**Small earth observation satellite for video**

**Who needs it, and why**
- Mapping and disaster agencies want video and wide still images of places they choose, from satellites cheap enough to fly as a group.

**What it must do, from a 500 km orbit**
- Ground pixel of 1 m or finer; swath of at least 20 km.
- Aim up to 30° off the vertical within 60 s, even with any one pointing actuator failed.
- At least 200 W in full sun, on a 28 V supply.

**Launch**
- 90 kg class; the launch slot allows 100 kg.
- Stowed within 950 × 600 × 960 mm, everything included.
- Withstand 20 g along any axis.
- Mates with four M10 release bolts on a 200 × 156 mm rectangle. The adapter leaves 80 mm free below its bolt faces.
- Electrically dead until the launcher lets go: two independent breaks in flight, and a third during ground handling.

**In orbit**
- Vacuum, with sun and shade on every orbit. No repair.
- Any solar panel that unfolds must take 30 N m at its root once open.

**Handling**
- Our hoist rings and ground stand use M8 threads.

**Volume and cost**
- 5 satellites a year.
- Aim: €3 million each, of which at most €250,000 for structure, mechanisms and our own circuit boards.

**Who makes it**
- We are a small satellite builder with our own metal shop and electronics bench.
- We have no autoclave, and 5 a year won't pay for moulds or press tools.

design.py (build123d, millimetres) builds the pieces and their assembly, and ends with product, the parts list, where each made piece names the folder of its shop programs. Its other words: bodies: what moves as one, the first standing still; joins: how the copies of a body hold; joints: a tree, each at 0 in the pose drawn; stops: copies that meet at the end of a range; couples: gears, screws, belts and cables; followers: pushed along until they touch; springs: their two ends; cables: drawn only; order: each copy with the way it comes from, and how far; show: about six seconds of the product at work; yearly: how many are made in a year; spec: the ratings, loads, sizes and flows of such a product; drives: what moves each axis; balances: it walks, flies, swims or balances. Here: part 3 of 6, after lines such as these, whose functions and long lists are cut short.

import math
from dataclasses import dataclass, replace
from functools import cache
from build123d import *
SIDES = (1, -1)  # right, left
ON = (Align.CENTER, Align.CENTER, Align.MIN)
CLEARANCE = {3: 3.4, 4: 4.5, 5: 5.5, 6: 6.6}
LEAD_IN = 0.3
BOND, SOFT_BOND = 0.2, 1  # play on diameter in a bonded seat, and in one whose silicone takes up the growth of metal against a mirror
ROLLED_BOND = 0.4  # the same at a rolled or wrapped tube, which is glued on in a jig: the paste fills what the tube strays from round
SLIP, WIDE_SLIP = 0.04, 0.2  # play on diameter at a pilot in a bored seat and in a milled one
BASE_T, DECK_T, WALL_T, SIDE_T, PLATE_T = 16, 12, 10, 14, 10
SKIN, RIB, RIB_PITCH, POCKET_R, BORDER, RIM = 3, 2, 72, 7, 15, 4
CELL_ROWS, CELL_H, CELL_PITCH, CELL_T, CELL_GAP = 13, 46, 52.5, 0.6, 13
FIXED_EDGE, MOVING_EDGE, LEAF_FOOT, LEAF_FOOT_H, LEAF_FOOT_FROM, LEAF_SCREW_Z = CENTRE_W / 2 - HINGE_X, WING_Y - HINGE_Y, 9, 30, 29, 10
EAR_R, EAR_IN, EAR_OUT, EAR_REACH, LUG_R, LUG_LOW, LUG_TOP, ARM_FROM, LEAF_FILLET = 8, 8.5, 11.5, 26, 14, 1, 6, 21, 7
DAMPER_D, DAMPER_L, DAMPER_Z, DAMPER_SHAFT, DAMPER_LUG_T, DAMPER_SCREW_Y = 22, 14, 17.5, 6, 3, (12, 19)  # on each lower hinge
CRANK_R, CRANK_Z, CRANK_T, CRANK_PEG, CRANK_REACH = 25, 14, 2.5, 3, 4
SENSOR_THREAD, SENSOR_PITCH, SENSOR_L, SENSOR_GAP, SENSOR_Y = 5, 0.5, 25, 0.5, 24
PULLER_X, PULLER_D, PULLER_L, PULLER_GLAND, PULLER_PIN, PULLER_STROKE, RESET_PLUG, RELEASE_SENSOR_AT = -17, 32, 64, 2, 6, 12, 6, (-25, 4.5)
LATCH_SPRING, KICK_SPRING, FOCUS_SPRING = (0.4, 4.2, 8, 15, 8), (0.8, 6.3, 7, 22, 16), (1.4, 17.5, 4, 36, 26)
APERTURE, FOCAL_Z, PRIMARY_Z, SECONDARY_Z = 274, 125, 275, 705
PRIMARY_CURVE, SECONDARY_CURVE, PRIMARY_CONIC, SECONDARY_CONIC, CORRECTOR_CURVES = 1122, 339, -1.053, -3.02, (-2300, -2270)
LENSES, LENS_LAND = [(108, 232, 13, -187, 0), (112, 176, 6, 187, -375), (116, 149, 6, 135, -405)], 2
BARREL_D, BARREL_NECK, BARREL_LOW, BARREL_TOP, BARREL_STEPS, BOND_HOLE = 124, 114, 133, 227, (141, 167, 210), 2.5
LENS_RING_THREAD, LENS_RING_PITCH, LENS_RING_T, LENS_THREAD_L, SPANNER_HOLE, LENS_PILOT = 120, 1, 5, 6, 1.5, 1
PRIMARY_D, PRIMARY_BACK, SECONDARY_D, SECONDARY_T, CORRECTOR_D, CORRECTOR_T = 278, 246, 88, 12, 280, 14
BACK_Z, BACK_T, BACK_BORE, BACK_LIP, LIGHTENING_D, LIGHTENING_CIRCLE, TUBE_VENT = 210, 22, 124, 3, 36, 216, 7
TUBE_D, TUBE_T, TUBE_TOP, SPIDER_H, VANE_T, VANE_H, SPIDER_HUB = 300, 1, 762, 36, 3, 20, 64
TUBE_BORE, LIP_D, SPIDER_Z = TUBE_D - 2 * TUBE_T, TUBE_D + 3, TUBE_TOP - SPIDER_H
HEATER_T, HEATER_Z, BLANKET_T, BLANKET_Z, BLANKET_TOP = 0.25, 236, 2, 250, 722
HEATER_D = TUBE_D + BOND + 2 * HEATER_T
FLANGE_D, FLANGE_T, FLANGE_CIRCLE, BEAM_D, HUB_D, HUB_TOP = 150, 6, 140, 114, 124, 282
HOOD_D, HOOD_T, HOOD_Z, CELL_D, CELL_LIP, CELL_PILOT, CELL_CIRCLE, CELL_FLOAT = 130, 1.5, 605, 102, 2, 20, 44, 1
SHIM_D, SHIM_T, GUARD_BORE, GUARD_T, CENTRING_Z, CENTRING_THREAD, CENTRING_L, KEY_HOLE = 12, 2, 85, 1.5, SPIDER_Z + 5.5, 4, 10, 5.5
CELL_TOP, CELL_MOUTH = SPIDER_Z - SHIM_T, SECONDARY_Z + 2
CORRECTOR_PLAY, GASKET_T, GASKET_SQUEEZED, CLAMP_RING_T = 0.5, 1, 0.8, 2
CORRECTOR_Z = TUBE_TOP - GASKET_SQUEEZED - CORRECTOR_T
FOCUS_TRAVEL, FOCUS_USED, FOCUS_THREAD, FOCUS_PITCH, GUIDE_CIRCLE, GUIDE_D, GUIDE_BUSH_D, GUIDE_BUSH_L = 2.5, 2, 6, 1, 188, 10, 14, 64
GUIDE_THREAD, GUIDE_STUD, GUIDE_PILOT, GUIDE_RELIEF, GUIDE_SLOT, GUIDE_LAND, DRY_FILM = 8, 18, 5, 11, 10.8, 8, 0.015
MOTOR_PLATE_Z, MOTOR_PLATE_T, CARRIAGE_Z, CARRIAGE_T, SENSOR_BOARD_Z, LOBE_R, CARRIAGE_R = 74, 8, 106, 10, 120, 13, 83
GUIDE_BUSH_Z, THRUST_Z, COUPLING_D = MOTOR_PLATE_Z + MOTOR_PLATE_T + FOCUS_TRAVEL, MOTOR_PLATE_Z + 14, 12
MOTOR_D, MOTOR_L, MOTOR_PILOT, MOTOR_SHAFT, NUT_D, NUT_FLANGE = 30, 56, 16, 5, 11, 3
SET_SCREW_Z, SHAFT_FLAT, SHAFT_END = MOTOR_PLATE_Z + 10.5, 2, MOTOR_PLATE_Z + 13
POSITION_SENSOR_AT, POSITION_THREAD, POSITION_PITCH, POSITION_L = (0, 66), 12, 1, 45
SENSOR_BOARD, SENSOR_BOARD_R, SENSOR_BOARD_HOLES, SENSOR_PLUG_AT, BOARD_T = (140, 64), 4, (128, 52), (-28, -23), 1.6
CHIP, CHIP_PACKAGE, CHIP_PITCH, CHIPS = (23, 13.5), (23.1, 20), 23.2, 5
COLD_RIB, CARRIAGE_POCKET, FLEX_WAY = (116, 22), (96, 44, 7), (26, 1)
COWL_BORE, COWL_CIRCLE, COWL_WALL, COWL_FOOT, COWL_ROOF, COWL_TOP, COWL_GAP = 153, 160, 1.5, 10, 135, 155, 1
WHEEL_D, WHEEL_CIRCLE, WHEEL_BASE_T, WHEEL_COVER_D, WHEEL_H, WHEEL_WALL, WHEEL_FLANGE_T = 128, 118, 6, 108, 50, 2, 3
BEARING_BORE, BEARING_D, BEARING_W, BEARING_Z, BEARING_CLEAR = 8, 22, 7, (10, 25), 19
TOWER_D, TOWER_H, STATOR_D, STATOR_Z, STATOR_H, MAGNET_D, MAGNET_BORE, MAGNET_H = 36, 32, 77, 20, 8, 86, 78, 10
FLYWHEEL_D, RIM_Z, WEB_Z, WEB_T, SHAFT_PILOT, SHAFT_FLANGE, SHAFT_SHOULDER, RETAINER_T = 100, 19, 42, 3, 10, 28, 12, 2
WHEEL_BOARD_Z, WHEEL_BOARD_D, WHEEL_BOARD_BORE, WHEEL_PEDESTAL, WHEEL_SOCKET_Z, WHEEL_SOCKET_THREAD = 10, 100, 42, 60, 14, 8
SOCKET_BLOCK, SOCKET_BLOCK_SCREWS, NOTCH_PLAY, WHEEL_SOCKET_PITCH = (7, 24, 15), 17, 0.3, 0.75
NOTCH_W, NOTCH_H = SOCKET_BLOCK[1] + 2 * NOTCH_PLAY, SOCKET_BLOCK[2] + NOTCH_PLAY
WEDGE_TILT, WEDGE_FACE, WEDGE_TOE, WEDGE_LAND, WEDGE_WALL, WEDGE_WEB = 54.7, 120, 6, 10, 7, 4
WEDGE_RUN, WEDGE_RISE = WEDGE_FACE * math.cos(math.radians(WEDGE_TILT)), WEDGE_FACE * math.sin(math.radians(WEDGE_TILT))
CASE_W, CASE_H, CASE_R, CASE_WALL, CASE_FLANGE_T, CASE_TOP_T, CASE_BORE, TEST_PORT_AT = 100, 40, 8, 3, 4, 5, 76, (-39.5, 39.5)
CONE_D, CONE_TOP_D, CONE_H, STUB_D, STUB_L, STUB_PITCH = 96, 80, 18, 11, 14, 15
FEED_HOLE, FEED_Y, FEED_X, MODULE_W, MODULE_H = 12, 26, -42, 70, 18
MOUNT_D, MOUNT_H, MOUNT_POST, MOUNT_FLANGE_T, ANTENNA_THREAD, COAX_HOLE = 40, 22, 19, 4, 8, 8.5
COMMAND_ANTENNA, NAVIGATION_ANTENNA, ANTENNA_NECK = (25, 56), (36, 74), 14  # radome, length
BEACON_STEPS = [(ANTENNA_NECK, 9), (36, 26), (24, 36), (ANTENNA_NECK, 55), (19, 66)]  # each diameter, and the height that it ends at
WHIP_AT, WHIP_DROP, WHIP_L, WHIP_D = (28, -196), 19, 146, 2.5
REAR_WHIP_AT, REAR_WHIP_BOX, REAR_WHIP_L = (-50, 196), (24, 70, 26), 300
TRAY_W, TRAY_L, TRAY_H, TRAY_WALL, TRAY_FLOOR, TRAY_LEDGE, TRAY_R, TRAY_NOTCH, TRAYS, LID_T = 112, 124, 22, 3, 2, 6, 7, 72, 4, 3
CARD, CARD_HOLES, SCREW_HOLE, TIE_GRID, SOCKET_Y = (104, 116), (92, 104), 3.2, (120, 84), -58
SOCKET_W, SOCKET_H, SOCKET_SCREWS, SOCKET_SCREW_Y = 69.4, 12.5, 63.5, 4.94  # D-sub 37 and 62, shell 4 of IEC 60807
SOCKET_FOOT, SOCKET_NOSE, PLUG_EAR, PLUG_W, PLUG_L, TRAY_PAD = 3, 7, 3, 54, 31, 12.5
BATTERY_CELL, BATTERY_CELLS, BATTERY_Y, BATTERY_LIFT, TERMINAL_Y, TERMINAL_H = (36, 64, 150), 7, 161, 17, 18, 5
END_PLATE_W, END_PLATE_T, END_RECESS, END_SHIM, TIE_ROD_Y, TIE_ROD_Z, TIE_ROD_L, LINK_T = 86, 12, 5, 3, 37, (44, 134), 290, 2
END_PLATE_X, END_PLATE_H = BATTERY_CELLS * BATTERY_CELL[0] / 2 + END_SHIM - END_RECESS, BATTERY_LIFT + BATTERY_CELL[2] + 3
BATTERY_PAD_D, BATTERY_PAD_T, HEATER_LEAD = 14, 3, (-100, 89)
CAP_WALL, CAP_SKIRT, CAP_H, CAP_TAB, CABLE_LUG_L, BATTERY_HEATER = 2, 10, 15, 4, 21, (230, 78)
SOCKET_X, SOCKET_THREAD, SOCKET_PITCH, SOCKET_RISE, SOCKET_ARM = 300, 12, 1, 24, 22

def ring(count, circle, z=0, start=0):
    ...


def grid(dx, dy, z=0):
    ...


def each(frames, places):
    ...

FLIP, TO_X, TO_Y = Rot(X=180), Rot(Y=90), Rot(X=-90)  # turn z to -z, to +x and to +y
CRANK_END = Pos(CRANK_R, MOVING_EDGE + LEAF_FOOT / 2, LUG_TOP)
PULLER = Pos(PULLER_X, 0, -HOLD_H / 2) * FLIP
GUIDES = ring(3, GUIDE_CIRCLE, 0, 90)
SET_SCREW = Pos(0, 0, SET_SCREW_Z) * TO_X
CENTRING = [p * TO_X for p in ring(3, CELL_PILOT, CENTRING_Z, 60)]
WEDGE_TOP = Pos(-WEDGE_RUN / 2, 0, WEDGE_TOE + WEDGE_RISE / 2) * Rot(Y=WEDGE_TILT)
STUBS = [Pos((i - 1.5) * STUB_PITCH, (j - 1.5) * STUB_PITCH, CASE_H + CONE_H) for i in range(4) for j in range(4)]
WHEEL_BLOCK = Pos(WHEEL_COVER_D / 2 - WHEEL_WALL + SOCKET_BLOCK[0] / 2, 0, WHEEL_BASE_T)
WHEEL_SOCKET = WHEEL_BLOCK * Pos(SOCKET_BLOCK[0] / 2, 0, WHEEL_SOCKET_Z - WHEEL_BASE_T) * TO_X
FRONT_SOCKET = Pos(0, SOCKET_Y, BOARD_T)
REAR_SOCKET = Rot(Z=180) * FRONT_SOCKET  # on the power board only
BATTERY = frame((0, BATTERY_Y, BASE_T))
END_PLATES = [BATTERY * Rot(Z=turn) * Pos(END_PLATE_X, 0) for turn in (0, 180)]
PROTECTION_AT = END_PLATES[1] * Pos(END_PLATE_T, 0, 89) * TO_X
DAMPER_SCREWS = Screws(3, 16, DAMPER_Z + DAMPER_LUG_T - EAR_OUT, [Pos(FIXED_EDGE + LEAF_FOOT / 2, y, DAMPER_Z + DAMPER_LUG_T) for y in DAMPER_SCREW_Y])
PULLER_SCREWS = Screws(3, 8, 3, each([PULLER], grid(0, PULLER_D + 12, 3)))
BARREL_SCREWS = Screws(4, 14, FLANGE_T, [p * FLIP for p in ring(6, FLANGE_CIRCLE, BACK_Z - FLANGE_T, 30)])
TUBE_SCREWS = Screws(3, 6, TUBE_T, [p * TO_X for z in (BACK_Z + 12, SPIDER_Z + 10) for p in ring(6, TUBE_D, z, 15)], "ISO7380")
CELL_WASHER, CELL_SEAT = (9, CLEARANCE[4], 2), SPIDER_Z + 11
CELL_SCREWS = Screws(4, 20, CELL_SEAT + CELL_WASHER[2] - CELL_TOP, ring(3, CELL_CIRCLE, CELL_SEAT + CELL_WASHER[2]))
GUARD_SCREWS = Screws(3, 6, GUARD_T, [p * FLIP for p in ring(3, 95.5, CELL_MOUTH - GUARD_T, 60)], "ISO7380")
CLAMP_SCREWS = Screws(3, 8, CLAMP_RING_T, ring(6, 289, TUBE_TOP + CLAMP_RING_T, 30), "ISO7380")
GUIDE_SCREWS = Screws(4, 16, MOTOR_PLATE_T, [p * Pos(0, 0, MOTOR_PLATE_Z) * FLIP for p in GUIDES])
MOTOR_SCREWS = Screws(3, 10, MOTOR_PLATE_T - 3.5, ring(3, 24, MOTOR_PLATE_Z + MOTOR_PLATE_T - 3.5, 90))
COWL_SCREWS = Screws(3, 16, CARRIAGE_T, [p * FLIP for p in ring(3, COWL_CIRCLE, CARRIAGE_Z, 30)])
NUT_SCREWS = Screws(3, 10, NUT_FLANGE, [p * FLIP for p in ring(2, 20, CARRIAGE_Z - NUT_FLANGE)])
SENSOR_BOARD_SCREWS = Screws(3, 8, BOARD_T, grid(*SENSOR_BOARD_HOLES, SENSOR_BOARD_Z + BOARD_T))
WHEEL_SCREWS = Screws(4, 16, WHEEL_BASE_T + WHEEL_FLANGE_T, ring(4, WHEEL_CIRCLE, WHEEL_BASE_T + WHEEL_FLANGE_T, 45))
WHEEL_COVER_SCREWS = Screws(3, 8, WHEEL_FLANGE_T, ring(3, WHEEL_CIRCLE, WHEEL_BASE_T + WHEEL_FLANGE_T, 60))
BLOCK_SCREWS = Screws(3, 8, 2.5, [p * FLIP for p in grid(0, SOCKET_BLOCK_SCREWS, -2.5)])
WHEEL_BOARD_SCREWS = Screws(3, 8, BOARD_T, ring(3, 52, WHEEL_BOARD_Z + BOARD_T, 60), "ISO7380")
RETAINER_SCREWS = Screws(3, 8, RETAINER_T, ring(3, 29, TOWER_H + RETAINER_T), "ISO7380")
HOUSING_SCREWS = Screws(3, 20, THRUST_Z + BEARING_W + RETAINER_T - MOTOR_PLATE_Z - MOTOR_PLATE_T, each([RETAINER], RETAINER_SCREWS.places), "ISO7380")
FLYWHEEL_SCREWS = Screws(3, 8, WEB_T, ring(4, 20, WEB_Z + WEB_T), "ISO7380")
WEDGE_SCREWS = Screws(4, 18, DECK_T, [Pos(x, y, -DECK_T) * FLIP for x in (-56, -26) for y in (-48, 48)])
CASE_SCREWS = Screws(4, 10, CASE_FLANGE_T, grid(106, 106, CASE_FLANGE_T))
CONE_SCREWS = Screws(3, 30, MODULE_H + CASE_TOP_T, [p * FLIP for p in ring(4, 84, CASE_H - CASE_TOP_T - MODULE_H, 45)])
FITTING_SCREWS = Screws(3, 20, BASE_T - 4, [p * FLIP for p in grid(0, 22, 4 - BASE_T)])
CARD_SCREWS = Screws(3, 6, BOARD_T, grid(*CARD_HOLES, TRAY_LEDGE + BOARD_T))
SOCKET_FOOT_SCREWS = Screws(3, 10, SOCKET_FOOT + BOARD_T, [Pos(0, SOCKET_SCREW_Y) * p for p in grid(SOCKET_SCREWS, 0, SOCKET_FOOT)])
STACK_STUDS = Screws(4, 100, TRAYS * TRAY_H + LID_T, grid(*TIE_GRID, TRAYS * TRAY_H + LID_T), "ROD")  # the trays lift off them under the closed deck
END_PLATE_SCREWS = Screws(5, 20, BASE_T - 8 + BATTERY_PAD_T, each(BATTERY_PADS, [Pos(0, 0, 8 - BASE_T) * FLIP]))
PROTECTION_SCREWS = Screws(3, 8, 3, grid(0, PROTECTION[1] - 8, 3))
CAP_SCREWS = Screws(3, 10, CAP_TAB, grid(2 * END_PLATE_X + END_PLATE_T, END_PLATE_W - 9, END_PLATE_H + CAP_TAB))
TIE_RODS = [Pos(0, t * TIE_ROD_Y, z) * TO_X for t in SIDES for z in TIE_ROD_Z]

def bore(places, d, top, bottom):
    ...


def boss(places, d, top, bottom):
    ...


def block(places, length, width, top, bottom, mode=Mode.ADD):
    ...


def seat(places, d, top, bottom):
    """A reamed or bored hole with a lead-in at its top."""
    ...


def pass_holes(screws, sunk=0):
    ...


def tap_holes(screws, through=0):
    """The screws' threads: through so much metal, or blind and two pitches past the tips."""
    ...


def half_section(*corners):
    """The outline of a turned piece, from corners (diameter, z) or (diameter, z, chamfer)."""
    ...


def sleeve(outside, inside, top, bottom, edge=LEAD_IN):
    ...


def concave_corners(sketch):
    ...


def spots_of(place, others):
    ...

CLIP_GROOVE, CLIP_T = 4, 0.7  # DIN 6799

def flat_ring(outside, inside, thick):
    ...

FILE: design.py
@cache
def make_spider():
    """The secondary's cell floats in its hub. A long key reaches the three centring screws through tube and ring."""
    with BuildPart() as spider:
        boss([Pos()], TUBE_BORE - ROLLED_BOND, TUBE_TOP, SPIDER_Z)
        boss([Pos()], LIP_D, TUBE_TOP, TUBE_TOP - BACK_LIP)
        seat([Pos()], CORRECTOR_D + CORRECTOR_PLAY, TUBE_TOP, CORRECTOR_Z)
        bore([Pos()], APERTURE + 1, TUBE_TOP, SPIDER_Z + VANE_H)
        with BuildSketch(Plane.XY.offset(SPIDER_Z)):
            Circle(APERTURE / 2)
            Circle(SPIDER_HUB / 2, mode=Mode.SUBTRACT)
            with PolarLocations(APERTURE / 4, 3, 30):
                Rectangle(APERTURE / 2 + 2, VANE_T, mode=Mode.SUBTRACT)
            fillet(vertices(), 9)
        extrude(amount=VANE_H, mode=Mode.SUBTRACT)
        bore([Pos()], CELL_PILOT + 2 * CELL_FLOAT, SPIDER_Z + VANE_H, SPIDER_Z)
        bore(ring(3, CELL_CIRCLE), CELL_SCREWS.d + 2 * CELL_FLOAT + 0.2, CELL_SEAT, SPIDER_Z)
        bore(ring(3, CELL_CIRCLE), CELL_WASHER[0] + 2 * CELL_FLOAT, SPIDER_Z + VANE_H, CELL_SEAT)
        bore(CENTRING, CENTRING_THREAD, CENTRING_L + 2, 0)
        bore(CENTRING, KEY_HOLE, TUBE_D, CENTRING_L + 2)
        tap_holes(CLAMP_SCREWS)
        tap_holes(TUBE_SCREWS, (TUBE_BORE - APERTURE) / 2 + 1)
    return spider.part


@cache
def make_secondary_cell():
    """The mirror lies on a narrow land, in a ring of silicone; the rim carries the shade."""
    back, mirror, rim, ledge = SECONDARY_Z + SECONDARY_T, SECONDARY_D + SOFT_BOND, HOOD_D - 2 * HOOD_T - BOND, CELL_TOP - CELL_LIP
    land, tip = SECONDARY_D - 6, CENTRING_Z + 4.5
    with BuildPart() as cell:
        revolve(half_section((0, back + 1), (land, back + 1), (land, back), (mirror, back), (mirror, CELL_MOUTH, 0.5), (CELL_D, CELL_MOUTH, LEAD_IN), (CELL_D, ledge - 3), (rim, ledge - 3, 0.5), (rim, ledge),
                             (HOOD_D, ledge), (HOOD_D, CELL_TOP, LEAD_IN), (CELL_PILOT, CELL_TOP), (CELL_PILOT, tip, 0.5), (0, tip)), Axis.Z)
        tap_holes(CELL_SCREWS, CELL_TOP - back)
        tap_holes(GUARD_SCREWS)
    return cell.part


@cache
def make_secondary_washer():
    """Thick enough to bridge the wide hole in which its screw floats."""
    return flat_ring(*CELL_WASHER)


@cache
def make_mirror_guard():
    """Stands just clear of the secondary's edge, and catches it if its silicone lets go."""
    with BuildPart() as guard:
        add(flat_ring(CELL_D, GUARD_BORE, GUARD_T))
        pass_holes(GUARD_SCREWS.within(Pos(0, 0, CELL_MOUTH - GUARD_T)))
    return guard.part


@cache
def make_secondary_shim():
    """One at each screw, lapped at alignment: together for focus (0.1 here moves it by 2), singly for tilt. With the corrector off, each slides out sideways."""
    return flat_ring(SHIM_D, CLEARANCE[4], SHIM_T)


@cache
def make_corrector_gasket():
    return flat_ring(CORRECTOR_D, APERTURE, GASKET_T)


@cache
def make_clamp_ring():
    with BuildPart() as clamp:
        add(flat_ring(TUBE_D, APERTURE, CLAMP_RING_T))
        pass_holes(CLAMP_SCREWS.within(Pos(0, 0, TUBE_TOP)))
    return clamp.part


def sphere(vertex, radius):
    """The height of a lens's face at a distance from the axis."""
    return lambda r: vertex + (radius - math.copysign(math.sqrt(radius**2 - r**2), radius) if radius else 0)


def lens_lands(d, vertex, thick, upper, lower):
    """The heights of the flats round a lens's upper and lower face."""
    return sphere(vertex, upper)(d / 2 - LENS_LAND), sphere(vertex - thick, lower)(d / 2 - LENS_LAND)


def lens_seat(k, top, bottom):
    """A bore from above that centres the lens by its upper edge, and then widens for the silicone."""
    d, edge = LENSES[k][0], LENS_LANDS[k][0] - LENS_PILOT
    return [(d + BOND, top), (d + BOND, edge), (d + SOFT_BOND, edge - 0.5), (d + SOFT_BOND, bottom, 0.5)]


LENS_LANDS, LENS_CLEAR = [lens_lands(*lens) for lens in LENSES], [lens[0] - 2 * LENS_LAND for lens in LENSES]
LENS_RING_TOP = LENS_LANDS[2][1] - GASKET_SQUEEZED


@cache
def make_lens_barrel(mouth=LENS_RING_THREAD):
    """A ring clamps lenses and spacers against its shoulder. Each lens lies in a bare seat, in 0.5 of silicone, which goes in through three of six holes; the others let the air out."""
    pilot, flange, shoulder, thread_end = BACK_BORE - WIDE_SLIP, BACK_Z - FLANGE_T, LENS_LANDS[0][0], BARREL_LOW + LENS_THREAD_L
    (low, second, third), core = BARREL_STEPS, LENS_RING_THREAD - LENS_RING_PITCH
    threaded = [(core, thread_end), (mouth, thread_end)] * (mouth > core) + [(mouth, BARREL_LOW)]
    with BuildPart() as barrel:
        revolve(half_section((BARREL_D, BARREL_LOW, 0.5), (BARREL_D, flange), (FLANGE_D, flange, LEAD_IN), (FLANGE_D, BACK_Z, LEAD_IN), (pilot, BACK_Z), (pilot, BACK_Z + 4, 0.5),
                             (BARREL_NECK, BACK_Z + 4), (BARREL_NECK, BARREL_TOP, 0.5), (LENS_CLEAR[0], BARREL_TOP), (LENS_CLEAR[0], shoulder),
                             *lens_seat(0, shoulder, third), *lens_seat(1, third, second), *lens_seat(2, second, low), (core, low), *threaded), Axis.Z)
        pass_holes(BARREL_SCREWS)
        bore([p * TO_X for lands in LENS_LANDS for p in ring(6, LENS_CLEAR[0], round(sum(lands) / 2 - LENS_PILOT))], BOND_HOLE, BARREL_D, 0)
    return barrel.part


@cache
def make_long_spacer():
    """Lies between the first two lenses. Two holes vent the room between them."""
    top, low, step = LENS_LANDS[0][1], LENS_LANDS[1][0], BARREL_STEPS[2] - 2
    small, large = (lens[0] for lens in LENSES[:2])
    with BuildPart() as spacer:
        revolve(half_section((LENS_CLEAR[1], low), (large, low, LEAD_IN), (large, step, LEAD_IN), (small, step), (small, top, LEAD_IN), (LENS_CLEAR[0], top)), Axis.Z)
        bore([p * TO_X for p in ring(2, 0, low + 10, 30)], SPANNER_HOLE, BARREL_D, 0)
    return spacer.part


@cache
def make_short_spacer():
    top, low, outside = LENS_LANDS[1][1], LENS_LANDS[2][0], LENSES[2][0]
    with BuildPart() as spacer:
        revolve(half_section((LENS_CLEAR[2], low), (outside, low, LEAD_IN), (outside, top, LEAD_IN), (LENS_CLEAR[1], top), (LENS_CLEAR[1], top - 0.5), (LENS_CLEAR[2], top - 1.5)), Axis.Z)
        bore([p * TO_X for p in ring(2, 0, low + 1.7, 30)], SPANNER_HOLE, BARREL_D, 0)
    return spacer.part


@cache
def make_lens_gasket():
    return flat_ring(LENSES[2][0], LENS_CLEAR[2], GASKET_T)


@cache
def make_lens_ring():
    """A pin spanner screws it in until the gasket has given a fifth: some 400 N, against the 170 that the stack weighs at 20 g."""
    low = LENS_RING_TOP - LENS_RING_T
    with BuildPart() as lens_ring:
        revolve(half_section((LENS_CLEAR[2], low, LEAD_IN), (LENS_RING_THREAD, low, 0.7), (LENS_RING_THREAD, LENS_RING_TOP, 0.7), (LENS_CLEAR[2], LENS_RING_TOP)), Axis.Z)
        bore(ring(2, LENS_CLEAR[2] + 3.4, low, 30), SPANNER_HOLE, 2.5, 0)
    return lens_ring.part


# Focus


def three_lobes(hub):
    """A hub with arms that reach out to the three guide posts."""
    with BuildSketch() as plan:
        Circle(hub)
        with PolarLocations(GUIDE_CIRCLE / 4, 3, 90):
            SlotCenterToCenter(GUIDE_CIRCLE / 2, 2 * LOBE_R)
        fillet(concave_corners(plan), LEAF_FILLET)
    return plan.sketch


@cache
def make_guide_post():
    """Its pilot stands in a reamed seat of the back plate, and its shoulder is the carriage's upper stop. The sizes leave room for its dry film."""
    low, d, stop = MOTOR_PLATE_Z + MOTOR_PLATE_T, GUIDE_D - SLIP - 2 * DRY_FILM, GUIDE_BUSH_Z + GUIDE_BUSH_L + FOCUS_TRAVEL
    spring, relief, pilot, neck = GUIDE_BUSH_Z + GUIDE_BUSH_L + FOCUS_SPRING[4], GUIDE_THREAD - 1.8, GUIDE_D - SLIP / 2 - 2 * DRY_FILM, BACK_Z + GUIDE_PILOT
    with BuildPart() as post:
        revolve(half_section((0, low), (d, low, 0.5), (d, stop), (14, stop), (14, spring), (18, spring), (18, BACK_Z), (pilot, BACK_Z), (pilot, neck, LEAD_IN), (relief, neck), (relief, neck + 2.5),
                             (GUIDE_THREAD, neck + 2.5), (GUIDE_THREAD, BACK_Z + GUIDE_STUD, 0.9), (0, BACK_Z + GUIDE_STUD)), Axis.Z)
        tap_holes(GUIDE_SCREWS.within(GUIDES[0]))
        bore([Pos(0, 0, BACK_Z - 20) * TO_X], 4.5, 10, -10)
    return post.part


GUIDE_BUSH_TOP = GUIDE_BUSH_Z + GUIDE_BUSH_L


def guide_bush(inside):
    outside, deck = GUIDE_BUSH_D - BOND / 2, CARRIAGE_Z + CARRIAGE_T
    with BuildPart() as bush:
        revolve(half_section((inside, GUIDE_BUSH_Z, LEAD_IN), (outside, GUIDE_BUSH_Z, 0.5), (outside, deck), (19, deck), (19, GUIDE_BUSH_TOP, LEAD_IN), (inside, GUIDE_BUSH_TOP, LEAD_IN)), Axis.Z)
    return bush.part


@cache
def make_guide_bush():
    """The master guide: it alone sets the carriage's place and tilt, and is long enough to slide at a friction of 0.3."""
    return guide_bush(GUIDE_D)


@cache
def make_slotted_bush(slotted=True):
    """Only keeps the carriage from turning. It is bonded with its short slot pointing at the master guide."""
    with BuildPart() as bush:
        add(guide_bush(GUIDE_RELIEF))
        boss([Pos()], GUIDE_BUSH_D, GUIDE_BUSH_TOP, GUIDE_BUSH_TOP - GUIDE_LAND)
        if slotted:
            with BuildSketch(Plane.XY.offset(GUIDE_BUSH_TOP)):
                SlotOverall(GUIDE_SLOT, GUIDE_D)
            extrude(amount=-GUIDE_LAND, mode=Mode.SUBTRACT)
    return bush.part


@cache
def make_clear_bush():
    """Runs clear of its post; it seats the third spring and meets the stops."""
    return guide_bush(GUIDE_D + 0.5)


@cache
def make_focus_carriage():
    """The sensor board is bonded on its rib, which leads the chips' heat to the strap. The board's flat cable leaves under the cowl and fills its way."""
    top, (length, width, depth) = CARRIAGE_Z + CARRIAGE_T, CARRIAGE_POCKET
    with BuildPart() as carriage:
        extrude(Pos(0, 0, CARRIAGE_Z) * three_lobes(CARRIAGE_R), CARRIAGE_T)
        with BuildSketch(Plane.XY.offset(top)):
            RectangleRounded(*COLD_RIB, 3)
        extrude(amount=SENSOR_BOARD_Z - top)
        boss(grid(*SENSOR_BOARD_HOLES), 8, SENSOR_BOARD_Z, top)
        with BuildSketch(Plane.XY.offset(top)):
            with GridLocations(0, COLD_RIB[1] + width + 6, 1, 2):
                RectangleRounded(length, width, POCKET_R)
        extrude(amount=-depth, mode=Mode.SUBTRACT)
        block([Pos(SENSOR_PLUG_AT[0], -CARRIAGE_R + 10)], FLEX_WAY[0], width + 10, top, top - FLEX_WAY[1], Mode.SUBTRACT)
        seat(GUIDES, GUIDE_BUSH_D, top, CARRIAGE_Z)
        bore([Pos()], NUT_D, SENSOR_BOARD_Z, CARRIAGE_Z)
        pass_holes(COWL_SCREWS)
        tap_holes(NUT_SCREWS)
        tap_holes(SENSOR_BOARD_SCREWS)
    return carriage.part


@cache
def make_sensor_cowl():
    """Keeps the light in the bus off the sensors; its collar runs over the lens barrel without touching."""
    low, collar, wall = CARRIAGE_Z + CARRIAGE_T, BARREL_D + 2 * COWL_GAP, 2 * COWL_WALL
    with BuildPart() as cowl:
        revolve(half_section((COWL_BORE, low, LEAD_IN), (2 * CARRIAGE_R, low, LEAD_IN), (2 * CARRIAGE_R, low + COWL_FOOT, LEAD_IN), (COWL_BORE + wall, low + COWL_FOOT), (COWL_BORE + wall, COWL_ROOF, 0.5), (collar + wall, COWL_ROOF),
                             (collar + wall, COWL_TOP, LEAD_IN), (collar, COWL_TOP, 0.5), (collar, COWL_ROOF - COWL_WALL), (COWL_BORE, COWL_ROOF - COWL_WALL)), Axis.Z)
        tap_holes(COWL_SCREWS)
    return cowl.part


@cache
def make_motor_plate():
    top = MOTOR_PLATE_Z + MOTOR_PLATE_T
    with BuildPart() as plate:
        extrude(Pos(0, 0, MOTOR_PLATE_Z) * three_lobes(MOTOR_D), MOTOR_PLATE_T)
        seat([FLIP], MOTOR_PILOT, -MOTOR_PLATE_Z, -top)
        bore([Pos(*POSITION_SENSOR_AT)], POSITION_THREAD, top, MOTOR_PLATE_Z)
        tap_holes(HOUSING_SCREWS, MOTOR_PLATE_T)
        pass_holes(GUIDE_SCREWS)
        pass_holes(MOTOR_SCREWS, 4)
    return plate.part


@cache
def make_thrust_housing():
    """Its bearing alone holds the focus screw both ways. The coupling's set screw is tightened last, through the cross hole."""
    low, top, pilot, inside = MOTOR_PLATE_Z + MOTOR_PLATE_T, THRUST_Z + BEARING_W, MOTOR_PILOT - SLIP, COUPLING_D + 1
    with BuildPart() as housing:
        revolve(half_section((inside, low - 3), (pilot, low - 3, LEAD_IN), (pilot, low), (TOWER_D, low, LEAD_IN), (TOWER_D, top, LEAD_IN), (BEARING_D, top, 0.5), (BEARING_D, THRUST_Z),
                             (BEARING_CLEAR, THRUST_Z), (BEARING_CLEAR, THRUST_Z - 1), (inside, THRUST_Z - 1)), Axis.Z)
        bore([SET_SCREW], CLEARANCE[3], TOWER_D, 0)
        pass_holes(HOUSING_SCREWS)
    return housing.part


@cache
def make_focus_screw():
    """A thin nut on its own thread draws it up into the thrust bearing, while its coupling still slides on the motor's shaft. With its dry film it turns at 0.05 N m."""
    low, journal, tip, relief = MOTOR_PLATE_Z + 3, THRUST_Z + BEARING_W - 0.5, CARRIAGE_Z + CARRIAGE_T, FOCUS_THREAD - 1.4
    seated = BEARING_BORE - 2 * DRY_FILM
    with BuildPart() as screw:
        revolve(half_section((0, low), (COUPLING_D, low, LEAD_IN), (COUPLING_D, THRUST_Z, LEAD_IN), (seated, THRUST_Z), (seated, journal, LEAD_IN), (relief, journal), (relief, journal + 1.8),
                             (FOCUS_THREAD, journal + 1.8), (FOCUS_THREAD, tip, 0.7), (0, tip)), Axis.Z)
        bore([Pos()], MOTOR_SHAFT + 0.05, SHAFT_END + 1, low)
        bore([SET_SCREW], 3, 7, 0)
    return screw.part


@cache
def make_focus_nut():
    low, top, pilot = CARRIAGE_Z - NUT_FLANGE, CARRIAGE_Z + 7, NUT_D - SLIP
    with BuildPart() as nut:
        revolve(half_section((FOCUS_THREAD, low), (27, low, LEAD_IN), (27, CARRIAGE_Z, LEAD_IN), (pilot, CARRIAGE_Z), (pilot, top, 0.5), (FOCUS_THREAD, top)), Axis.Z)
        pass_holes(NUT_SCREWS)
    return nut.part


# Reaction wheel


@cache
def make_wheel_base():
    pilot, stator, low = WHEEL_COVER_D - 2 * WHEEL_WALL - 0.1, TOWER_D - 0.1, BEARING_Z[0]
    with BuildPart() as base:
        revolve(half_section((BEARING_CLEAR, 0), (WHEEL_D, 0, LEAD_IN), (WHEEL_D, WHEEL_BASE_T, LEAD_IN), (pilot, WHEEL_BASE_T), (pilot, WHEEL_BASE_T + 2, 0.5), (WHEEL_PEDESTAL, WHEEL_BASE_T + 2), (WHEEL_PEDESTAL, WHEEL_BOARD_Z),
                             (TOWER_D + 4, WHEEL_BOARD_Z), (TOWER_D + 4, STATOR_Z), (stator, STATOR_Z), (stator, TOWER_H, 0.5), (BEARING_D, TOWER_H, 0.5), (BEARING_D, low), (BEARING_CLEAR, low)), Axis.Z)
        pass_holes(WHEEL_SCREWS)
        pass_holes(BLOCK_SCREWS.on([WHEEL_BLOCK]), WHEEL_BASE_T)
        tap_holes(WHEEL_COVER_SCREWS, WHEEL_BASE_T)
        tap_holes(WHEEL_BOARD_SCREWS, WHEEL_BOARD_Z)
        tap_holes(RETAINER_SCREWS)
    return base.part


@cache
def make_socket_block():
    """Holds the socket on the base, below the flywheel's rim, so that the wheel is wired and run before its cover goes on."""
    with BuildPart() as holder:
        Box(*SOCKET_BLOCK, align=ON)
        bore(spots_of(WHEEL_BLOCK, [WHEEL_SOCKET]), WHEEL_SOCKET_THREAD, 0, -SOCKET_BLOCK[0])
        tap_holes(BLOCK_SCREWS)
    return holder.part


@cache
def make_wheel_cover():
    """The notch in its lip goes over the socket block."""
    inside, flange = WHEEL_COVER_D - 2 * WHEEL_WALL, WHEEL_BASE_T + WHEEL_FLANGE_T
    with BuildPart() as cover:
        revolve(half_section((inside, WHEEL_BASE_T, 0.5), (WHEEL_D, WHEEL_BASE_T, LEAD_IN), (WHEEL_D, flange, LEAD_IN), (WHEEL_COVER_D, flange), (WHEEL_COVER_D, WHEEL_H, 1), (0, WHEEL_H), (0, WHEEL_H - WHEEL_WALL), (inside, WHEEL_H - WHEEL_WALL)), Axis.Z)
        pass_holes(WHEEL_SCREWS)
        pass_holes(WHEEL_COVER_SCREWS)
        block([WHEEL_BLOCK], 3 * SOCKET_BLOCK[0], NOTCH_W, NOTCH_H, 0, Mode.SUBTRACT)
        bore([Pos(45, 0)], 1.5, WHEEL_H, WEB_Z)  # vent
    return cover.part


@cache
def make_flywheel():
    magnet, top = MAGNET_D + 0.1, WEB_Z + WEB_T
    with BuildPart() as wheel:
        revolve(half_section((magnet, RIM_Z, 0.5), (FLYWHEEL_D, RIM_Z, 0.5), (FLYWHEEL_D, top, 0.5), (SHAFT_PILOT, top), (SHAFT_PILOT, WEB_Z, LEAD_IN), (MAGNET_D - 2, WEB_Z), (MAGNET_D - 2, RIM_Z + MAGNET_H), (magnet, RIM_Z + MAGNET_H)), Axis.Z)
        pass_holes(FLYWHEEL_SCREWS)
    return wheel.part


SHAFT_THREAD, WASHER_T = 6, 1.6


@cache
def make_wheel_shaft():
    pilot, end, relief, flange = SHAFT_PILOT - 0.02, BEARING_Z[0] + 0.5, SHAFT_THREAD - 1.4, WEB_Z - 5
    with BuildPart() as shaft:
        revolve(half_section((0, 0.8), (SHAFT_THREAD, 0.8, 0.7), (SHAFT_THREAD, end - 1.8), (relief, end - 1.8), (relief, end), (BEARING_BORE, end, LEAD_IN), (BEARING_BORE, TOWER_H), (SHAFT_SHOULDER, TOWER_H), (SHAFT_SHOULDER, flange),
                             (SHAFT_FLANGE, flange, LEAD_IN), (SHAFT_FLANGE, WEB_Z, LEAD_IN), (pilot, WEB_Z), (pilot, WEB_Z + WEB_T, 0.5), (0, WEB_Z + WEB_T)), Axis.Z)
        tap_holes(FLYWHEEL_SCREWS, WEB_Z - flange)
    return shaft.part


@cache
def make_outer_spacer():
    """Lapped so that the pair stands a few microns proud of the tower, where the retainer clamps it."""
    with BuildPart() as spacer:
        revolve(sleeve(BEARING_D - 0.1, BEARING_CLEAR, BEARING_Z[1], BEARING_Z[0] + BEARING_W), Axis.Z)
    return spacer.part


@cache
def make_inner_spacer():
    """Lapped together with the outer one, to the same length: the nut then closes the gap that is ground into the matched pair, which gives its 50 N of preload."""
    with BuildPart() as spacer:
        revolve(sleeve(SHAFT_SHOULDER, BEARING_BORE + 0.1, BEARING_Z[1], BEARING_Z[0] + BEARING_W), Axis.Z)
    return spacer.part


@cache
def make_bearing_retainer():
    with BuildPart() as retainer:
        boss([Pos()], TOWER_D - 0.5, TOWER_H + RETAINER_T, TOWER_H)
        bore([Pos()], BEARING_CLEAR, TOWER_H + RETAINER_T, TOWER_H)
        pass_holes(RETAINER_SCREWS)
    return retainer.part


# Downlink array, and the wedge that also carries the skew wheel


@cache
def make_wedge():
    back, top = -WEDGE_RUN - WEDGE_LAND, WEDGE_TOE + WEDGE_RISE
    slope = math.radians(WEDGE_TILT)
    under = lambda x: WEDGE_TOE - x * math.tan(slope) - WEDGE_WALL / math.cos(slope)
    x0, x1 = back + WEDGE_WALL - 3, (under(0) - WEDGE_WALL) / math.tan(slope)
    with BuildPart() as wedge:
        with BuildSketch(Plane.XZ):
            Polygon((back, 0), (0, 0), (0, WEDGE_TOE), (-WEDGE_RUN, top), (back, top), align=None)
        extrude(amount=WEDGE_FACE / 2, both=True)
        for end in SIDES:
            with BuildSketch(Plane.XZ.offset(end * WEDGE_WEB / 2)):
                Polygon((x0, WEDGE_WALL), (x1, WEDGE_WALL), (x0, under(x0)), align=None)
                fillet(vertices(), 9)
            extrude(amount=end * WEDGE_FACE, mode=Mode.SUBTRACT)
        tap_holes(WEDGE_SCREWS, WEDGE_WALL + 1)
        tap_holes(CASE_SCREWS.on([WEDGE_TOP]))
        tap_holes(WHEEL_SCREWS.on([WEDGE_TOP]))
        bore([Pos(FEED_X, FEED_Y)], FEED_HOLE, WEDGE_WALL + 1, 0)
        bore([WEDGE_TOP * Pos(0, FEED_Y)], FEED_HOLE, 0, -WEDGE_WALL - 1)
    return wedge.part


@cache
def make_array_case():
    with BuildPart() as case:
        with BuildSketch():
            RectangleRounded(WEDGE_FACE, WEDGE_FACE, 6)
        extrude(amount=CASE_FLANGE_T)
        with BuildSketch():
            RectangleRounded(CASE_W, CASE_W, CASE_R)
        extrude(amount=CASE_H)
        with BuildSketch():
            RectangleRounded(CASE_W - 2 * CASE_WALL, CASE_W - 2 * CASE_WALL, POCKET_R)
        extrude(amount=CASE_H - CASE_TOP_T, mode=Mode.SUBTRACT)
        seat([Pos()], CASE_BORE, CASE_H, 0)
        bore([Pos(*TEST_PORT_AT)], 6, CASE_H, CASE_H - CASE_TOP_T)
        pass_holes(CASE_SCREWS)
        pass_holes(CONE_SCREWS)
    return case.part


STUB_THREAD, CONE_TOP_T, STUB_REACH = 4, 5, 5.5


@cache
def make_array_cone():
    top, pilot, inside = CASE_H + CONE_H, CASE_BORE - 0.1, CASE_BORE - 4
    with BuildPart() as cone:
        revolve(half_section((inside, CASE_H - 3), (pilot, CASE_H - 3, 0.5), (pilot, CASE_H), (CONE_D, CASE_H), (CONE_D, CASE_H + CONE_H / 2), (CONE_TOP_D + 4, top), (0, top), (0, top - CONE_TOP_T), (inside, top - CONE_TOP_T)), Axis.Z)
        bore(STUBS, STUB_THREAD, 0, -CONE_TOP_T)
        tap_holes(CONE_SCREWS)
    return cone.part


# Electronics stack and battery


def tray_plan():
    with BuildSketch() as plan:
        RectangleRounded(TRAY_W, TRAY_L, TRAY_R + TRAY_WALL)
        with GridLocations(0, TIE_GRID[1], 1, 2):
            SlotCenterToCenter(TIE_GRID[0], 10)
        fillet(concave_corners(plan), 3.5)
    return plan.sketch


def tray(*sockets):
    """The card lies on four pads; at a socket they reach in under its feet, which are screwed to them."""
    inside = (TRAY_W - 2 * TRAY_WALL, TRAY_L - 2 * TRAY_WALL)
    with BuildPart() as case:
        extrude(tray_plan(), TRAY_H)
        with BuildSketch(Plane.XY.offset(TRAY_LEDGE)):
            RectangleRounded(*inside, TRAY_R)
            with Locations(*[(0, math.copysign(TRAY_L / 2, p.position.Y)) for p in sockets]):
                Rectangle(TRAY_NOTCH, 4 * TRAY_WALL)
        extrude(amount=TRAY_H, mode=Mode.SUBTRACT)
        with BuildSketch(Plane.XY.offset(TRAY_FLOOR)):
            Rectangle(*inside)
            with GridLocations(*inside, 2, 2):
                Rectangle(2 * TRAY_PAD, 2 * TRAY_PAD, mode=Mode.SUBTRACT)
            with Locations(*[(s * inside[0] / 2, math.copysign(inside[1] / 2, p.position.Y)) for p in sockets for s in SIDES]):
                Rectangle(inside[0] - SOCKET_SCREWS + 7, 2 * TRAY_PAD, mode=Mode.SUBTRACT)
            fillet(vertices(), 5.5)
        extrude(amount=TRAY_LEDGE, mode=Mode.SUBTRACT)
        tap_holes(CARD_SCREWS, TRAY_LEDGE)
        tap_holes(SOCKET_FOOT_SCREWS.on(each([Pos(0, 0, TRAY_LEDGE)], sockets)), TRAY_LEDGE)
        pass_holes(STACK_STUDS)
    return case.part


@cache
def make_tray():
    return tray(FRONT_SOCKET)


@cache
def make_power_tray():
    return tray(FRONT_SOCKET, REAR_SOCKET)


@cache
def make_stack_lid():
    with BuildPart() as lid:
        extrude(tray_plan(), LID_T)
        bore(grid(*TIE_GRID), CLEARANCE[STACK_STUDS.d], LID_T, 0)
    return lid.part


def card(size, holes, radius, more=()):
    with BuildPart() as board:
        with BuildSketch():
            RectangleRounded(*size, radius)
        extrude(amount=BOARD_T)
        bore(grid(*holes) + list(more), SCREW_HOLE, BOARD_T, 0)
    return board.part


def stack_card(*sockets):
    return card(CARD, CARD_HOLES, TRAY_R - 1, [Pos(p.position.X, p.position.Y) for p in SOCKET_FOOT_SCREWS.on(sockets).places])


@cache
def make_power_board():
    return stack_card(FRONT_SOCKET, REAR_SOCKET)


@cache
def make_computer_board():
    return stack_card(FRONT_SOCKET)


@cache
def make_drive_board():
    return stack_card(FRONT_SOCKET)


@cache
def make_sensor_board():
    return card(SENSOR_BOARD, SENSOR_BOARD_HOLES, SENSOR_BOARD_R)


@cache
def make_wheel_board():
    with BuildPart() as board:
        add(flat_ring(WHEEL_BOARD_D, WHEEL_BOARD_BORE, BOARD_T))
        bore(WHEEL_BOARD_SCREWS.places, SCREW_HOLE, 0, -WHEEL_BOARD_Z - BOARD_T)
    return board.part

@cache
def make_battery_plate():
    """The end cell lies in its recess, on a shim; four tie rods squeeze the row."""
    _, width, height = BATTERY_CELL
    with BuildPart() as plate:
        block([Pos(END_PLATE_T / 2, 0)], END_PLATE_T, END_PLATE_W, END_PLATE_H, BATTERY_PAD_T)
        with BuildSketch(Plane.YZ):
            with Locations((0, BATTERY_LIFT + height / 2)):
                RectangleRounded(width + 0.6, height + 0.6, 6.5)
        extrude(amount=END_RECESS, mode=Mode.SUBTRACT)
        bore(TIE_RODS, CLEARANCE[5], END_PLATE_T, 0)
        tap_holes(END_PLATE_SCREWS)
        tap_holes(PROTECTION_SCREWS.on([PROTECTION_AT]).within(END_PLATES[1]), END_PLATE_T)
        tap_holes(CAP_SCREWS.on([BATTERY]).within(END_PLATES[0]))
    return plate.part


@cache
def make_battery_shim():
    """Insulates the end cell. It is chosen from 1 to 4 thick, so that the squeezed row meets the base's holes."""
    with BuildPart() as shim:
        with BuildSketch():
            RectangleRounded(BATTERY_CELL[2], BATTERY_CELL[1], 6.5)
        extrude(amount=END_SHIM)
    return shim.part


@cache
def make_battery_pad():
    """On four of these and under its blanket the pack loses about 0.33 W/K, so its heater holds it 45 K over the bus."""
    with BuildPart() as pad:
        revolve(sleeve(BATTERY_PAD_D, CLEARANCE[5], BATTERY_PAD_T, 0), Axis.Z)
    return pad.part


@cache
def make_terminal_cover():
    """Goes on at the bench, over all terminals and links. The leads leave at the protection unit's end."""
    length, inside, cells, top = 2 * END_PLATE_X - 1, BATTERY_CELL[1] + 1, BATTERY_LIFT + BATTERY_CELL[2] + 0.5, END_PLATE_H + CAP_H
    with BuildPart() as cover:
        block([Pos()], length, inside + 2 * CAP_WALL, top, END_PLATE_H - CAP_SKIRT)
        block(grid(length, END_PLATE_W - 14), 2 * END_PLATE_T + 1, 14, END_PLATE_H + CAP_TAB, END_PLATE_H)
        block([Pos()], length, inside, cells, 0, Mode.SUBTRACT)
        block([Pos()], length - 2 * CAP_WALL, inside, top - CAP_WALL, 0, Mode.SUBTRACT)
        block([Pos(-length / 2, -6)], 3 * CAP_WALL, 34, top - CAP_WALL, 0, Mode.SUBTRACT)
        pass_holes(CAP_SCREWS)
    return cover.part


@cache
def make_cell_link():
    with BuildPart() as link:
        with BuildSketch():
            SlotCenterToCenter(BATTERY_CELL[0], 14)
        extrude(amount=LINK_T)
        bore(grid(BATTERY_CELL[0], 0), CLEARANCE[4], LINK_T, 0)
    return link.part


# Bought pieces

CAP_HEAD = {3: (5.5, 2.5), 4: (7, 3), 5: (8.5, 4), 6: (10, 5)}  # diameter, key
BUTTON_HEAD = {3: (5.7, 1.65, 2), 4: (7.6, 2.2, 2.5), 5: (9.5, 2.75, 3)}  # diameter, height, key


def key_socket(key, top, depth):
    with BuildSketch(Plane.XY.offset(top - depth)) as hexagon:
        RegularPolygon(key / 2, 6, major_radius=False)
    extrude(hexagon.sketch, depth, mode=Mode.SUBTRACT)


@cache
def screw_shape(kind, d, length):
    if kind == "ISO4762":
        (head, key), height = CAP_HEAD[d], d
        crown = [(head, height, d / 10)]
    else:
        head, height, key = BUTTON_HEAD[d]
        crown = [(head, 0.15 * height), (0.9 * head, 0.4 * height), (0.7 * head, 0.75 * height), (0.45 * head, height)]
    with BuildPart() as screw:
        revolve(half_section((0, -length), (d, -length, 0.12 * d), (d, 0), (head, 0), *crown, (0, height)), Axis.Z)
        key_socket(key, height, 0.55 * height)
    return screw.part


def fitted(screws):
    return [p * screw_shape(screws.kind, screws.d, screws.length) for p in screws.places]


@cache
def make_set_screw(d, length):
    with BuildPart() as screw:
        revolve(half_section((0, -length), (d, -length, 0.12 * d), (d, 0), (0, 0)), Axis.Z)
        key_socket(d / 2, 0, 0.4 * length)
    return screw.part


@cache
def make_pin(d, top, bottom):
    with BuildPart() as pin:
        revolve(half_section((0, bottom), (d, bottom, d / 10), (d, top, d / 10), (0, top)), Axis.Z)
    return pin.part


@cache
def make_nut(d, flats, height, collar=0):
    with BuildPart() as nut:
        with BuildSketch():
            RegularPolygon(flats / 2, 6, major_radius=False)
        extrude(amount=height)
        if collar:
            boss([Pos()], 0.9 * flats, height + collar, height)
        bore([Pos()], d, height + collar, 0)
    return nut.part


@cache
def make_bought_ring(outside, inside, height):
    with BuildPart() as piece:
        revolve(sleeve(outside, inside, height, 0, 0.25), Axis.Z)
    return piece.part


@cache
def make_spindle_ring():
    """The outer ring of an angular-contact bearing. Its back, with the full shoulder, lies at z = 0 and faces the spacer."""
    with BuildPart() as outer:
        revolve(half_section((13, 0, 0.25), (BEARING_D, 0, 0.25), (BEARING_D, BEARING_W, 0.25), (BEARING_CLEAR - 0.5, BEARING_W), (BEARING_CLEAR - 0.5, BEARING_W - 1), (13, BEARING_W - 1)), Axis.Z)
    return outer.part


@cache
def make_clip():
    with BuildPart() as clip:
        add(flat_ring(9, CLIP_GROOVE, CLIP_T))
        block([Pos(4, 0)], 8, 3.4, CLIP_T, 0, Mode.SUBTRACT)
    return clip.part


@cache
def make_cell_string(width):
    """Thirteen covered modules of four cells each, wired as three strings of seventeen cells and a diode."""
    with BuildPart() as string:
        with BuildSketch():
            with GridLocations(0, CELL_PITCH, 1, CELL_ROWS):
                Rectangle(width, CELL_H)
        extrude(amount=CELL_T)
        block([Pos(width / 2 - 0.75, 0)], 1.5, (CELL_ROWS - 1) * CELL_PITCH, CELL_T / 3, 0)
    return string.part


def glass(lower, upper, rim, hole=0):
    """An optic between two faces, each given as its height at a radius, with a flat or edge from radius rim outward."""
    radii = [hole / 2, (hole / 2 + rim[0]) / 2, rim[0]]
    with BuildPart() as optic:
        with BuildSketch(Plane.XZ):
            with BuildLine():
                for face in (lower, upper):
                    points = [(r, face(r)) for r in radii]
                    Line(points[0], points[2]) if abs(points[0][1] - points[2][1]) < 0.01 else ThreePointArc(*points)
                Polyline((rim[0], lower(rim[0])), (rim[1], lower(rim[0])), (rim[1], upper(rim[0])), (rim[0], upper(rim[0])))
                Line((radii[0], lower(radii[0])), (radii[0], upper(radii[0])))
            make_face()
        revolve(axis=Axis.Z)
    return optic.part


@cache
def make_primary_mirror():
    edge = PRIMARY_D / 2
    with BuildPart() as mirror_blank:
        add(glass(lambda r: PRIMARY_BACK, lambda r: PRIMARY_Z + r * r / 2 / PRIMARY_CURVE, (edge - 1, edge), HUB_D + SOFT_BOND))
        revolve(half_section((FLANGE_D, PRIMARY_BACK), (PRIMARY_D + 2, PRIMARY_BACK), (PRIMARY_D + 2, PRIMARY_BACK + 20)), Axis.Z, mode=Mode.SUBTRACT)
    return mirror_blank.part


@cache
def make_secondary_mirror():
    return glass(lambda r: SECONDARY_Z + r * r / 2 / SECONDARY_CURVE, lambda r: SECONDARY_Z + SECONDARY_T, (SECONDARY_D / 2 - 1, SECONDARY_D / 2))


@cache
def make_corrector():
    rim = APERTURE / 2 - 1
    upper, lower = (sphere(z - sphere(0, radius)(rim), radius) for z, radius in zip((CORRECTOR_Z + CORRECTOR_T, CORRECTOR_Z), CORRECTOR_CURVES))
    return glass(lower, upper, (rim, CORRECTOR_D / 2))


@cache
def make_field_lens(d, vertex, thick, upper, lower):
    return glass(sphere(vertex - thick, lower), sphere(vertex, upper), (d / 2 - LENS_LAND, d / 2))


@cache
def make_tube_heater():
    """Holds the telescope near 20 C. The focus drifts 10 microns a kelvin, a ninth of its depth; the focus motor follows what the thermistors read."""
    return flat_ring(HEATER_D, HEATER_D - 2 * HEATER_T, BLANKET_TOP - HEATER_Z)


@cache
def make_tube_blanket():
    return flat_ring(HEATER_D + BOND + 2 * BLANKET_T, HEATER_D + BOND, BLANKET_TOP - BLANKET_Z)


@cache
def make_image_sensor():
    """Its leads lie on two sides only, so that five butt into one unbroken row."""
    with BuildPart() as chip:
        block([Pos()], *CHIP_PACKAGE, FOCAL_Z - SENSOR_BOARD_Z - BOARD_T + 0.4, 0)
        block([Pos()], CHIP_PACKAGE[0], CHIP[1], 5, FOCAL_Z - SENSOR_BOARD_Z - BOARD_T, Mode.SUBTRACT)
    return chip.part


CHIP_PLACES = [Pos((k - (CHIPS - 1) / 2) * CHIP_PITCH, 0, SENSOR_BOARD_Z + BOARD_T) for k in range(CHIPS)]


@cache
def make_focus_motor():
    with BuildPart() as motor:
        boss([Pos()], MOTOR_D, MOTOR_PLATE_Z, MOTOR_PLATE_Z - 30)
        boss([Pos()], MOTOR_D - 4, MOTOR_PLATE_Z, MOTOR_PLATE_Z - MOTOR_L)
        boss([Pos()], MOTOR_PILOT - SLIP, MOTOR_PLATE_Z + 2, MOTOR_PLATE_Z)
        block([Pos(-MOTOR_D / 2, 0)], 14, 12, MOTOR_PLATE_Z - 36, MOTOR_PLATE_Z - 48)
        bore([Pos()], MOTOR_SHAFT + 0.05, MOTOR_PLATE_Z + 2, MOTOR_PLATE_Z - 20)
        bore([Pos()], 12.1, MOTOR_PLATE_Z - 9.95, MOTOR_PLATE_Z - 14.05)
        tap_holes(MOTOR_SCREWS)
    return motor.part


@cache
def make_motor_shaft():
    with BuildPart() as shaft:
        add(make_pin(MOTOR_SHAFT, SHAFT_END, MOTOR_PLATE_Z - 19))
        boss([Pos()], 12, MOTOR_PLATE_Z - 10, MOTOR_PLATE_Z - 14)
        block([Pos(SHAFT_FLAT + 2, 0)], 4, 6, SHAFT_END, MOTOR_PLATE_Z + 3, Mode.SUBTRACT)
    return shaft.part


@cache
def make_stator():
    with BuildPart() as stator:
        boss([Pos()], STATOR_D, STATOR_Z + STATOR_H, STATOR_Z)
        bore([Pos()], TOWER_D, STATOR_Z + STATOR_H, STATOR_Z)
        bore(ring(12, STATOR_D - 16), 9, STATOR_Z + STATOR_H, STATOR_Z)
    return stator.part


@cache
def make_round_socket(thread, reach, body, length):
    """A keyed circular socket."""
    with BuildPart() as socket:
        boss([Pos()], thread, 0, -reach)
        with BuildSketch():
            RegularPolygon(body / 2, 6, major_radius=False)
        extrude(amount=3)
        boss([Pos()], body - 1, length - 5, 3)
        boss([Pos()], body - 4, length, 3)
    return socket.part


@cache
def make_array_socket():
    """Its angled plug pushes on, a finger's length from the wall's edge. The two are one solid"""
    with BuildPart() as socket:
        add(make_round_socket(SOCKET_THREAD, WALL_T + 4, 16, SOCKET_RISE + 7))
        boss([Pos(0, 0, SOCKET_RISE) * TO_X], 9, SOCKET_ARM, 0)
    return socket.part


@cache
def make_proximity_sensor(thread=SENSOR_THREAD, length=SENSOR_L):
    with BuildPart() as sensor:
        boss([Pos()], thread, length, 0)
        boss([Pos()], thread + 1.5, length, length - 2)
    return sensor.part


@cache
def make_damper():
    """Brakes the wing all the way: it opens in 3 s and meets its stop screws at 0.4 rad/s, with 0.015 J and about 8 N m."""
    foot, lug_top = (DAMPER_SCREWS.places[0].position + DAMPER_SCREWS.places[1].position) / 2, DAMPER_Z + DAMPER_LUG_T
    with BuildPart() as case:
        revolve(half_section((0, DAMPER_Z), (DAMPER_D, DAMPER_Z), (DAMPER_D, DAMPER_Z + DAMPER_L, 1), (0, DAMPER_Z + DAMPER_L)), Axis.Z)
        with BuildSketch(Plane.XY.offset(DAMPER_Z)):
            with BuildLine():
                Line((0, 0), (foot.X, foot.Y - LEAF_FOOT / 2))
            trace(line_width=LEAF_FOOT)
        extrude(amount=DAMPER_LUG_T)
        with BuildSketch(Plane.XY.offset(EAR_OUT)):
            with Locations((foot.X, foot.Y)):
                SlotCenterToCenter(DAMPER_SCREW_Y[1] - DAMPER_SCREW_Y[0], LEAF_FOOT, rotation=90)
        extrude(amount=lug_top - EAR_OUT)
        bore([Pos()], DAMPER_SHAFT + 0.1, DAMPER_Z + DAMPER_LUG_T, DAMPER_Z)
        bore([Pos()], DAMPER_D - 4, DAMPER_Z + DAMPER_L - 2, DAMPER_Z + DAMPER_LUG_T)
        pass_holes(DAMPER_SCREWS)
    return case.part


@cache
def make_damper_crank():
    """Its peg stands in the moving leaf's arm."""
    end = CRANK_END.position
    with BuildPart() as crank:
        with BuildSketch(Plane.XY.offset(CRANK_Z)):
            Circle(DAMPER_SHAFT - 1)
            SlotCenterPoint((end.X / 2, end.Y / 2), (end.X, end.Y), DAMPER_SHAFT)
        extrude(amount=CRANK_T)
        boss([Pos()], DAMPER_SHAFT, DAMPER_Z + DAMPER_LUG_T + 0.05, CRANK_Z)
        boss([Pos()], DAMPER_D - 4.1, DAMPER_Z + DAMPER_L - 2.05, DAMPER_Z + DAMPER_LUG_T + 0.05)
        boss([CRANK_END], DAMPER_SHAFT - 1, CRANK_Z - LUG_TOP, 0.5)
        boss([CRANK_END], CRANK_PEG, 0.5, -CRANK_REACH)
    return crank.part


@cache
def make_pin_puller():
    with BuildPart() as case:
        boss([Pos()], PULLER_D, PULLER_L, 0)
        with BuildSketch():
            SlotCenterToCenter(PULLER_D + 12, 10, rotation=90)
        extrude(amount=PULLER_SCREWS.grip)
        boss(grid(0, 9), 7, PULLER_L + PULLER_GLAND, PULLER_L)
        bore([Pos()], PULLER_PIN + 0.1, 10, 0)
        bore([Pos()], 12.1, 14 + PULLER_STROKE, 10)
        pass_holes(PULLER_SCREWS.within(PULLER))
    return case.part


@cache
def make_puller_pin():
    """To stow the wing, a rod goes in through the deck's plugged hole, screws into its tip, and draws it up until it latches."""
    with BuildPart() as pin:
        revolve(half_section((0, -20), (PULLER_PIN, -20, 0.8), (PULLER_PIN, 10), (12, 10), (12, 14), (0, 14)), Axis.Z)
        bore([Pos()], 3, -14, -20)
    return pin.part


ANTENNA_FOOT = [(0, -7), (ANTENNA_THREAD, -7, 0.8), (ANTENNA_THREAD, 0)]


@cache
def make_command_antenna():
    """Its lead hangs from the stud and ends in an SMP plug of 4.8, which passes thread and bush. It is plugged in after the antenna is screwed home."""
    radome, length = COMMAND_ANTENNA
    with BuildPart() as antenna:
        revolve(half_section(*ANTENNA_FOOT, (21, 0), (21, 4), (ANTENNA_NECK, 6), (ANTENNA_NECK, 14), (radome, 20), (radome, length - 3, 4), (10, length - 3), (10, length), (0, length)), Axis.Z)
    return antenna.part


@cache
def make_navigation_antenna():
    radome, length = NAVIGATION_ANTENNA
    with BuildPart() as antenna:
        revolve(half_section(*ANTENNA_FOOT, (radome, 0), (radome, 4, 0.5), (ANTENNA_NECK, 6), (ANTENNA_NECK, 19), (radome, 22), (radome, length - 2), (22, length - 2), (22, length, 0.5), (0, length)), Axis.Z)
        fillet(edges().filter_by(GeomType.CIRCLE).filter_by(lambda e: e.radius == radome / 2).sort_by(Axis.Z)[-2:], 5)
    return antenna.part


@cache
def make_beacon_antenna():
    """A choke drum and a sleeve under a thin radiator with a top cap."""
    bottoms = [0] + [top for _, top in BEACON_STEPS]
    with BuildPart() as antenna:
        revolve(half_section(*ANTENNA_FOOT, (26, 0), (26, 3, 0.5), (0, 3)), Axis.Z)
        for (d, top), bottom in zip(BEACON_STEPS, bottoms):
            revolve(half_section((0, bottom), *[(d, z, 1.5) if d > ANTENNA_NECK else (d, z) for z in (bottom, top)], (0, top)), Axis.Z)
    return antenna.part


@cache
def make_radiator():
    """The coaxial stud of each meets one channel of the beam former."""
    with BuildPart() as stub:
        revolve(half_section((0, -STUB_REACH), (STUB_THREAD, -STUB_REACH, 0.5), (STUB_THREAD, 0), (STUB_D, 0), (STUB_D, STUB_L, LEAD_IN), (0, STUB_L)), Axis.Z)
        bore([Pos()], 7.5, STUB_L, STUB_L - 4)
    return stub.part


@cache
def make_whip():
    bend = 9
    with BuildPart() as whip:
        with BuildLine(Plane.XZ):
            FilletPolyline((0, 0), (0, WHIP_DROP), (WHIP_L, WHIP_DROP), radius=bend)
        with BuildSketch():
            Circle(WHIP_D / 2)
        sweep()
        boss([Pos()], 13, 8, 0)
        boss([Pos()], ANTENNA_THREAD, 0, -BASE_T)
    return whip.part


@cache
def make_rear_whip():
    """The whip runs along the rear edge from the end of its matching box."""
    width, length, height = REAR_WHIP_BOX
    axis = Pos(0, length / 2, WHIP_DROP) * TO_Y
    with BuildPart() as whip:
        Box(width, length - 16, height, align=ON)
        chamfer(faces().sort_by(Axis.Z)[-1].edges(), 3)
        Box(width, length, 6, align=ON)
        boss([axis], 11, 0, -8)
        boss([axis], 6, 10, 0)
        boss([axis], WHIP_D, REAR_WHIP_L, 0)
        tap_holes(FITTING_SCREWS)
    return whip.part
